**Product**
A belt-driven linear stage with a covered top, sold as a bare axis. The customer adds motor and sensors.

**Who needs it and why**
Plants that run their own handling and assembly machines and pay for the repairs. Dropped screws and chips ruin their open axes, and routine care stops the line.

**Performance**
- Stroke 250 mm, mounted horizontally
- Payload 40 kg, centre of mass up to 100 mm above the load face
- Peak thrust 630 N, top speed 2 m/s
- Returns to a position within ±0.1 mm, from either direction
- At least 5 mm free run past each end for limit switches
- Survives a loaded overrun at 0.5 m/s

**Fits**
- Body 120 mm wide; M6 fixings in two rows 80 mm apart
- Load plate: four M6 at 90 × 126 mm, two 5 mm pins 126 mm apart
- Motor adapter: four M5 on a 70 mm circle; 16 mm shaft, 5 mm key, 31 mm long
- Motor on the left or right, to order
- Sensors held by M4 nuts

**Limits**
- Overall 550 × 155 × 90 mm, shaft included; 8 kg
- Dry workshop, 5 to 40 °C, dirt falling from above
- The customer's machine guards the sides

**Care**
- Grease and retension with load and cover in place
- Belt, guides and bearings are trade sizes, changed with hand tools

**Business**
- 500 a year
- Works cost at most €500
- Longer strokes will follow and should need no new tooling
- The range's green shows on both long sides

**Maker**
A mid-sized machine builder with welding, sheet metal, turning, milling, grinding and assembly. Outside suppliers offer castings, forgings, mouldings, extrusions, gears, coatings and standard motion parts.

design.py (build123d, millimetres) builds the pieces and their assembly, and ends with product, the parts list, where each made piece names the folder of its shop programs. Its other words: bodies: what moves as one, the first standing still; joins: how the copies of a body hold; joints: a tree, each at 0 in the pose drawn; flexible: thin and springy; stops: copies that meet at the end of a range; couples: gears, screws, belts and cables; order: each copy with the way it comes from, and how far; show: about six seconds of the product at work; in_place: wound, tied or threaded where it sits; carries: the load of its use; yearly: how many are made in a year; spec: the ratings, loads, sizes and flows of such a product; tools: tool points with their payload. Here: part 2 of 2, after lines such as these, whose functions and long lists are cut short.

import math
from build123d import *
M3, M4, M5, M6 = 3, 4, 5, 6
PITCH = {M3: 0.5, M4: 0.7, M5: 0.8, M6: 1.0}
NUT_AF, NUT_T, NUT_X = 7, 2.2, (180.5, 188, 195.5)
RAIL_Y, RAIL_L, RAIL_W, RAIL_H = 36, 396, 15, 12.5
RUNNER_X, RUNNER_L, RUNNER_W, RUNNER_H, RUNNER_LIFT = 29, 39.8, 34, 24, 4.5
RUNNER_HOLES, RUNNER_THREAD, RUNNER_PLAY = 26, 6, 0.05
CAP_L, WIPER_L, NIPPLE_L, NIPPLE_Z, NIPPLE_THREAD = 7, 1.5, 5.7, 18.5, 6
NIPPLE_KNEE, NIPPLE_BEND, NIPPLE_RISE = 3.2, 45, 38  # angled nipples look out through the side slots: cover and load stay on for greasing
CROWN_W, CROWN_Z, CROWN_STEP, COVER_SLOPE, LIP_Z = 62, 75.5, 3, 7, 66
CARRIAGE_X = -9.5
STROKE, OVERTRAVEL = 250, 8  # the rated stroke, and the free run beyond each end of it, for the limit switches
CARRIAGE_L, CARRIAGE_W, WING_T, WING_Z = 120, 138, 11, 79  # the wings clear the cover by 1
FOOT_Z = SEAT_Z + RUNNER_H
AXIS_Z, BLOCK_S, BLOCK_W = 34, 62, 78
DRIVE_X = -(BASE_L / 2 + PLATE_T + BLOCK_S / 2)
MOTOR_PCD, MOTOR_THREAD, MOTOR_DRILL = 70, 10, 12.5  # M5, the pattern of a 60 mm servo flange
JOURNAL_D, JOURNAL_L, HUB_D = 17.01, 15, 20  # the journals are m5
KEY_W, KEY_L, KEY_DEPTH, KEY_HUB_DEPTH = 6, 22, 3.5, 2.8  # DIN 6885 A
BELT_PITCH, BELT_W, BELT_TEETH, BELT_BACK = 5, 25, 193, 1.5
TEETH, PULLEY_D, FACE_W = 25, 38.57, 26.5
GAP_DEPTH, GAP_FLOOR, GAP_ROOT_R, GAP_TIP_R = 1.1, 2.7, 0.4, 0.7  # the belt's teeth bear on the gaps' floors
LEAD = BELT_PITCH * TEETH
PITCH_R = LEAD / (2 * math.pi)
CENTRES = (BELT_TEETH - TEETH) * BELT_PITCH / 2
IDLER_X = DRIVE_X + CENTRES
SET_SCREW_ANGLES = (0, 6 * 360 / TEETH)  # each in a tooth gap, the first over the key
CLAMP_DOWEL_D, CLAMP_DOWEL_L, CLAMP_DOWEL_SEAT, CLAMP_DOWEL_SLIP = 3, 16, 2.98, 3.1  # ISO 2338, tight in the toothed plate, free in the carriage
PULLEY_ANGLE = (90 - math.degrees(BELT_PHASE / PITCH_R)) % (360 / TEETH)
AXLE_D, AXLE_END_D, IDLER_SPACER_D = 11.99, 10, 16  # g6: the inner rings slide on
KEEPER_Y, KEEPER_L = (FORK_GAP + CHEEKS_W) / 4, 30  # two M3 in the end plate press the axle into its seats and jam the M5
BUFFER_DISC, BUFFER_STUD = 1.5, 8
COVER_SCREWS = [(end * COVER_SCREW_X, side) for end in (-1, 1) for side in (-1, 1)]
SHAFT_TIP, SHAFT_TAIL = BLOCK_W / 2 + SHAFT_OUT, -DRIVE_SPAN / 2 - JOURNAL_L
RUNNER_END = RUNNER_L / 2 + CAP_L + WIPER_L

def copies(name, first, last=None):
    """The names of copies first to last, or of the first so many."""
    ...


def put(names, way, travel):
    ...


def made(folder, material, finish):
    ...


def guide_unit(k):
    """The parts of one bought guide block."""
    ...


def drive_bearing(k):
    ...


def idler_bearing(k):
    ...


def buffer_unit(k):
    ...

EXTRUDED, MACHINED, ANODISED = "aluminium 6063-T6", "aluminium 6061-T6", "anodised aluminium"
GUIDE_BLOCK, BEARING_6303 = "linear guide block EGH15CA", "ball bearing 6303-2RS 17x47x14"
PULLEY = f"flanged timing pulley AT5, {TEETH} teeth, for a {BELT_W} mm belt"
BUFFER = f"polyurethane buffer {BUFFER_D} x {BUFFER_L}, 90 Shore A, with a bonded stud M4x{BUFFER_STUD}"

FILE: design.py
ABOVE, BELOW, LEFT, RIGHT, NEAR, FAR = [0, 0, 1], [0, 0, -1], [-1, 0, 0], [1, 0, 0], [0, -1, 0], [0, 1, 0]
RADIAL = [[math.cos(math.radians(PULLEY_ANGLE + a)), 0, math.sin(math.radians(PULLEY_ANGLE + a))] for a in SET_SCREW_ANGLES]
WORKING = [end * STROKE / 2 - CARRIAGE_X for end in (-1, 1)]
TRAVEL = [end * (STROKE / 2 + OVERTRAVEL) - CARRIAGE_X for end in (-1, 1)]  # from buffers to buffers
PAYLOAD, PEAK_THRUST = 40, 630
PRETENSION = PEAK_THRUST  # N in each strand
PULLEY_LOAD = 2 * PRETENSION + PEAK_THRUST  # N on either pulley at the most
BUFFER_LOAD = 2000  # N on each buffer when it has given CUSHION
# The axis has no motor, brake, sensor or cable of its own. 960 rpm and 12.5 N m at the shaft give 2 m/s and the peak thrust.
# A pair of buffers takes 14 J: the rated load at 0.8 m/s, or the bare carriage at full speed. The buyer's drive must brake a faster overrun.
# The tension screws pass under the guide blocks, 11 mm below the axle; the fork's foot passes that moment to the base as 420 N at each end.
# The belt has 0.75 mm a side between the flanges; it strays 0.25 between the clamp's dowels, and all other locations add 0.35.
# The clamp's screws take 1.1 N m and hold 1,800 N each; the belt's teeth lift a plain plate with 730 N at the most.
# The side slots are open, so the machine that takes the axis must guard them.

product = {
    "name": "Belt-driven linear stage 120",
    "yearly": 500,
    "pieces": {
        "Base": made("base", EXTRUDED, ANODISED),
        "Cover": made("cover", EXTRUDED, ANODISED),
        "Carriage": made("carriage", EXTRUDED, ANODISED),
        "Side strip": made("side_strip", "PVC", "#5fae96 plastic"),
        "Drive end plate": made("drive_end_plate", MACHINED, ANODISED),
        "Idler end plate": made("idler_end_plate", MACHINED, ANODISED),
        "Pulley block": made("pulley_block", MACHINED, ANODISED),
        "Input shaft": made("input_shaft", "steel C45", "steel"),
        "Drive spacer": made("drive_spacer", "free-cutting steel 11SMnPb30", "blackened steel"),
        "Idler spacer": made("idler_spacer", "free-cutting steel 11SMnPb30", "blackened steel"),
        "Idler axle": made("idler_axle", "steel C45", "steel"),
        "Idler fork": made("idler_fork", MACHINED, ANODISED),
        "Toothed clamp plate": made("toothed_clamp_plate", MACHINED, "aluminium"),
        "Plain clamp plate": made("plain_clamp_plate", MACHINED, "aluminium"),
        "Rail": {"bought": f"linear guide rail EGR15U x {RAIL_L}", "material": "bearing steel 100Cr6", "finish": "steel", "grams": 495},
        "Guide block": {"bought": GUIDE_BLOCK, "material": "bearing steel 100Cr6", "finish": "steel", "grams": 138,
                        "threads": [{"male": False, "d": M4, "pitch": PITCH[M4], "from": [x, y, RUNNER_H], "to": [x, y, RUNNER_H - RUNNER_THREAD]}
                                    for x in (-RUNNER_HOLES / 2, RUNNER_HOLES / 2) for y in (-RUNNER_HOLES / 2, RUNNER_HOLES / 2)]},
        "Ball return": {"bought": GUIDE_BLOCK, "material": "acetal (POM)", "finish": "#1f9e78 plastic", "grams": 12,
                        "threads": [{"male": False, "d": M4, "pitch": PITCH[M4], "from": [RUNNER_END, 0, NIPPLE_Z], "to": [RUNNER_L / 2, 0, NIPPLE_Z]}]},
        "Grease nipple": {"bought": f"grease nipple M4, {NIPPLE_BEND} degrees", "material": "brass C360", "finish": "nickel", "grams": 1.7,
                          "threads": [{"male": True, "d": M4, "pitch": PITCH[M4], "from": [0, 0, 0], "to": [0, 0, -NIPPLE_THREAD]}]},
        "Belt": {"bought": f"timing belt {BELT_W} AT5 x {BELT_TEETH * BELT_PITCH}, polyurethane with steel cords", "material": "TPU", "finish": "black rubber", "grams": 80},
        "Drive pulley": {"bought": f"{PULLEY}, zero-backlash gaps, bore {HUB_D} H7 with keyway and two M4", "material": MACHINED, "finish": ANODISED, "grams": 63,
                         "threads": [{"male": False, "d": M4, "pitch": PITCH[M4],
                                      **{word: [r * math.cos(math.radians(a)), r * math.sin(math.radians(a)), 0] for word, r in (("from", PULLEY_D / 2 - GAP_DEPTH), ("to", inner))}}
                                     for a, inner in zip(SET_SCREW_ANGLES, (HUB_D / 2 + KEY_HUB_DEPTH, HUB_D / 2))]},
        "Idler pulley": {"bought": f"{PULLEY}, idler type with seats for two 6001", "material": MACHINED, "finish": ANODISED, "grams": 44},
        "Drive bearing inner ring": {"bought": BEARING_6303, "material": "bearing steel 100Cr6", "finish": "steel", "grams": 30},
        "Drive bearing outer ring": {"bought": BEARING_6303, "material": "bearing steel 100Cr6", "finish": "steel", "grams": 81},
        "Drive bearing seal": {"bought": BEARING_6303, "material": "rubber NBR", "finish": "black rubber", "grams": 2},
        "Idler bearing inner ring": {"bought": "BEARING 6001"},
        "Idler bearing outer ring": {"bought": "BEARING 6001"},
        "Drive retaining ring": {"bought": "circlip DIN 472 47x1.75", "material": "spring steel", "finish": "blackened steel", "grams": 6, "flexible": True},
        "Key": {"bought": f"parallel key DIN 6885 A 6x6x{KEY_L}", "material": "steel C45", "finish": "steel", "grams": 6},
        "Buffer": {"bought": BUFFER, "material": "TPU", "finish": "black rubber", "grams": 4},
        "Buffer stud": {"bought": BUFFER, "material": "cold-heading steel C10C", "finish": "zinc steel", "grams": 3,
                        "threads": [{"male": True, "d": M4, "pitch": PITCH[M4], "from": [0, 0, 0], "to": [0, 0, -BUFFER_STUD]}]},
        "Warning label": {"bought": "self-adhesive label 55 x 35", "material": "PVC", "finish": "white plastic", "grams": 0.4},
        "Sensor nut": {"bought": "square nut DIN 562 M4", "material": "mild steel S235", "finish": "zinc steel", "grams": 0.6,
                       "threads": [{"male": False, "d": M4, "pitch": PITCH[M4], "from": [0, 0, -NUT_T / 2], "to": [0, 0, NUT_T / 2]}]},
        "Base dowel": {"bought": "ISO2338 4x12"},
        "Block dowel": {"bought": "ISO2338 4x12"},
        "Clamp dowel": {"bought": f"ISO2338 {CLAMP_DOWEL_D}x{CLAMP_DOWEL_L}"},
        "Rail screw": {"bought": "ISO4762 M4x14"},
        "Carriage screw": {"bought": "ISO4762 M4x16"},
        "Clamp screw": {"bought": "ISO4762 M3x16"},
        "Closing screw": {"bought": "ISO4762 M3x12"},
        "End screw": {"bought": "ISO4762 M5x16"},
        "Block screw": {"bought": "ISO4762 M5x16"},
        "Tension screw": {"bought": "ISO4762 M5x20"},
        "Cover screw": {"bought": "ISO7380 M4x8", "finish": "stainless steel"},
        "Pulley set screw": {"bought": "ISO4026 M4x5"},
        "Axle retaining screw": {"bought": f"ISO7380 M3x{KEEPER_L}"},
    },
    "bodies": {
        "frame": ["Base-1"],
        "carriage": ["Carriage-1", *copies("Guide block", 4), *copies("Ball return", 4), *copies("Grease nipple", 4), *copies("Carriage screw", 16),
                     "Toothed clamp plate-1", *copies("Clamp dowel", 4), *copies("Plain clamp plate", 2), *copies("Closing screw", 4), *copies("Clamp screw", 4)],
        "input": ["Input shaft-1", "Key-1", "Drive pulley-1", *copies("Pulley set screw", 2), *copies("Drive spacer", 2), *copies("Drive bearing inner ring", 2)],
        "idler": ["Idler pulley-1", *copies("Idler bearing outer ring", 2)],
    },
    "joins": [
        *[[dowel, "Base-1", "press"] for dowel in copies("Base dowel", 4)],
        *[[dowel, "Pulley block-1", "press"] for dowel in copies("Block dowel", 2)],
        *[[dowel, "Toothed clamp plate-1", "press"] for dowel in copies("Clamp dowel", 4)],
        *[[race, "Input shaft-1", "press"] for race in copies("Drive bearing inner ring", 2)],
        *[[race, "Idler pulley-1", "press"] for race in copies("Idler bearing outer ring", 2)],
        *[[clip, "Pulley block-1", "snap"] for clip in copies("Drive retaining ring", 2)],
        *[[label, "Cover-1", "glue"] for label in copies("Warning label", 2)],
        *[[nut, "Base-1", "rests"] for nut in copies("Sensor nut", 3)],
    ],
    "joints": [
        {"name": "travel", "type": "slide", "on": "frame", "moves": "carriage", "at": [CARRIAGE_X, 0, FOOT_Z], "axis": RIGHT, "range": TRAVEL},
        {"name": "input", "type": "hinge", "on": "frame", "moves": "input", "at": [DRIVE_X, 0, AXIS_Z], "axis": FAR, "range": [360 * x / LEAD for x in TRAVEL]},
        {"name": "idler", "type": "hinge", "on": "frame", "moves": "idler", "at": [IDLER_X, 0, AXIS_Z], "axis": FAR},
    ],
    "stops": [{"joint": "travel", "at": end, "between": ["Carriage-1", buffer]} for end, buffer in zip(TRAVEL, ("Buffer-1", "Buffer-3"))],
    "couples": [
        {"follows": "travel", "drive": "input", "ratio": LEAD / 360, "between": ["Toothed clamp plate-1", "Drive pulley-1"], "belt": "Belt-1"},
        {"follows": "idler", "drive": "input", "ratio": 1, "between": ["Idler pulley-1", "Drive pulley-1"], "belt": "Belt-1"},
    ],
    "tools": [{"on": "Carriage-1", "at": [CARRIAGE_X, 0, WING_Z], "payload_kg": PAYLOAD}],
    "carries": [{"on": ["Carriage-1"], "newtons": 9.81 * PAYLOAD}],
    "order": [
        {"put": ["Base-1"]},
        put(copies("Rail", 2), ABOVE, 40),
        put(copies("Rail screw", 14), ABOVE, 45),
        *[put(guide_unit(k), LEFT, 200) for k in (1, 3)],
        *[put(guide_unit(k), RIGHT, 220) for k in (2, 4)],
        put(["Grease nipple-1", "Grease nipple-3"], LEFT, 12),
        put(["Grease nipple-2", "Grease nipple-4"], RIGHT, 12),
        put(copies("Side strip", 2), RIGHT, 410),
        *[put([nut], RIGHT, 30) for nut in copies("Sensor nut", 3)],
        put(copies("Base dowel", 2), LEFT, 12),
        put(copies("Base dowel", 3, 4), RIGHT, 12),
        {"group": "shaft", "steps": [
            {"put": ["Input shaft-1"]},
            put(["Key-1"], RADIAL[0], 10),
            put(["Drive pulley-1"], FAR, 55),
            *[put([screw], way, 15) for screw, way in zip(copies("Pulley set screw", 2), RADIAL)],
            put(["Drive spacer-1"], FAR, 25),
            put(["Drive spacer-2"], NEAR, 60),
            put(drive_bearing(1), FAR, 20),
            put(drive_bearing(2), NEAR, 55)]},
        {"group": "drive head", "steps": [
            {"put": ["Pulley block-1"]},
            put(["Drive retaining ring-1"], FAR, 8),
            put(["@shaft"], NEAR, 80),
            put(["Drive retaining ring-2"], NEAR, 40),
            put(copies("Block dowel", 2), RIGHT, 12),
            put(["Drive end plate-1"], RIGHT, 12),
            put(copies("Block screw", 4), RIGHT, 25),
            *[put(buffer_unit(k), RIGHT, 12) for k in (1, 2)]]},
        put(["@drive head"], LEFT, 20),
        put(copies("End screw", 4), LEFT, 25),
        {"group": "idler wheel", "steps": [
            {"put": ["Idler pulley-1"]},
            put(idler_bearing(1), FAR, 12),
            put(["Idler axle-1"], NEAR, 36),
            put(["Idler spacer-2"], NEAR, 24),
            put(idler_bearing(2), NEAR, 18),
            put(["Idler spacer-1"], FAR, 10),
            put(["Idler spacer-3"], NEAR, 10)]},
        {"group": "tensioner", "steps": [
            {"put": ["Idler fork-1"]},
            put(["@idler wheel"], RIGHT, 45)]},
        put(["@tensioner"], RIGHT, 60),
        {"group": "clamp", "steps": [
            {"put": ["Toothed clamp plate-1"]},
            put(copies("Clamp dowel", 4), BELOW, 18)]},
        put(["@clamp"], ABOVE, 35),
        # The belt is pushed in under the idler from the open end, and along the floor into the throat. Turning the shaft carries it round.
        # Its ends are laid in the toothed plate in plain view, and each is shut in by a plain plate with two screws.
        {"put": ["Belt-1"], "in_place": "threaded"},
        *[step for k in (1, 2) for step in (put([f"Plain clamp plate-{k}"], ABOVE, 15), put(copies("Closing screw", 2 * k - 1, 2 * k), ABOVE, 20))],
        {"group": "idler end", "steps": [
            {"put": ["Idler end plate-1"]},
            *[put(buffer_unit(k), LEFT, 12) for k in (3, 4)]]},
        put(["@idler end"], RIGHT, 30),
        put(copies("End screw", 5, 8), RIGHT, 25),
        put(copies("Tension screw", 2), RIGHT, 30),
        put(copies("Axle retaining screw", 2), RIGHT, 35),
        # The taut belt holds the closed clamp at its height. The carriage comes down over its dowels, and the far blocks are pushed against the shoulder.
        put(["Carriage-1"], ABOVE, 20),
        put(copies("Carriage screw", 16), ABOVE, 30),
        put(copies("Clamp screw", 4), ABOVE, 25),
        put(["Cover-1"], ABOVE, 20),
        *[put([screw], [0, side * math.sin(math.radians(COVER_SLOPE)), math.cos(math.radians(COVER_SLOPE))], 15)
          for screw, (_, side) in zip(copies("Cover screw", 4), COVER_SCREWS)],
        put(copies("Warning label", 2), ABOVE, 5),
    ],
    "show": [{"move": {"input": 360 * x / LEAD}, "seconds": seconds} for x, seconds in ((WORKING[0], 1.2), (WORKING[1], 2), (WORKING[0], 1.6), (0, 1.2))],
    "spec": {
        "size": [CENTRES + BLOCK_S / 2 + AXLE_END_D / 2 + KEEPER_L + 0.55 * M3, CARRIAGE_W / 2 + SHAFT_TIP, WING_Z],
        "grams": 7000,
        "mates": [["Pulley block-1", f"PCD {MOTOR_PCD}"], ["Carriage-1", "M6"]],
        "loads": [{"joint": "input", "newton_metres": round(PEAK_THRUST * PITCH_R / 1000, 1)},
                  {"on": "Idler pulley-1", "newtons": PULLEY_LOAD, "way": LEFT},
                  {"on": "Drive pulley-1", "newtons": PULLEY_LOAD, "way": RIGHT},
                  *[{"on": buffer, "newtons": BUFFER_LOAD, "way": way} for buffer, way in zip(copies("Buffer", 4), (LEFT, LEFT, RIGHT, RIGHT))]],
        "work": [{"drive": "input", "by": "motor", "out": "travel", "travel": STROKE, "newtons": PEAK_THRUST, "rated": 15000}],  # the peak of the buyer's drive
    },
}
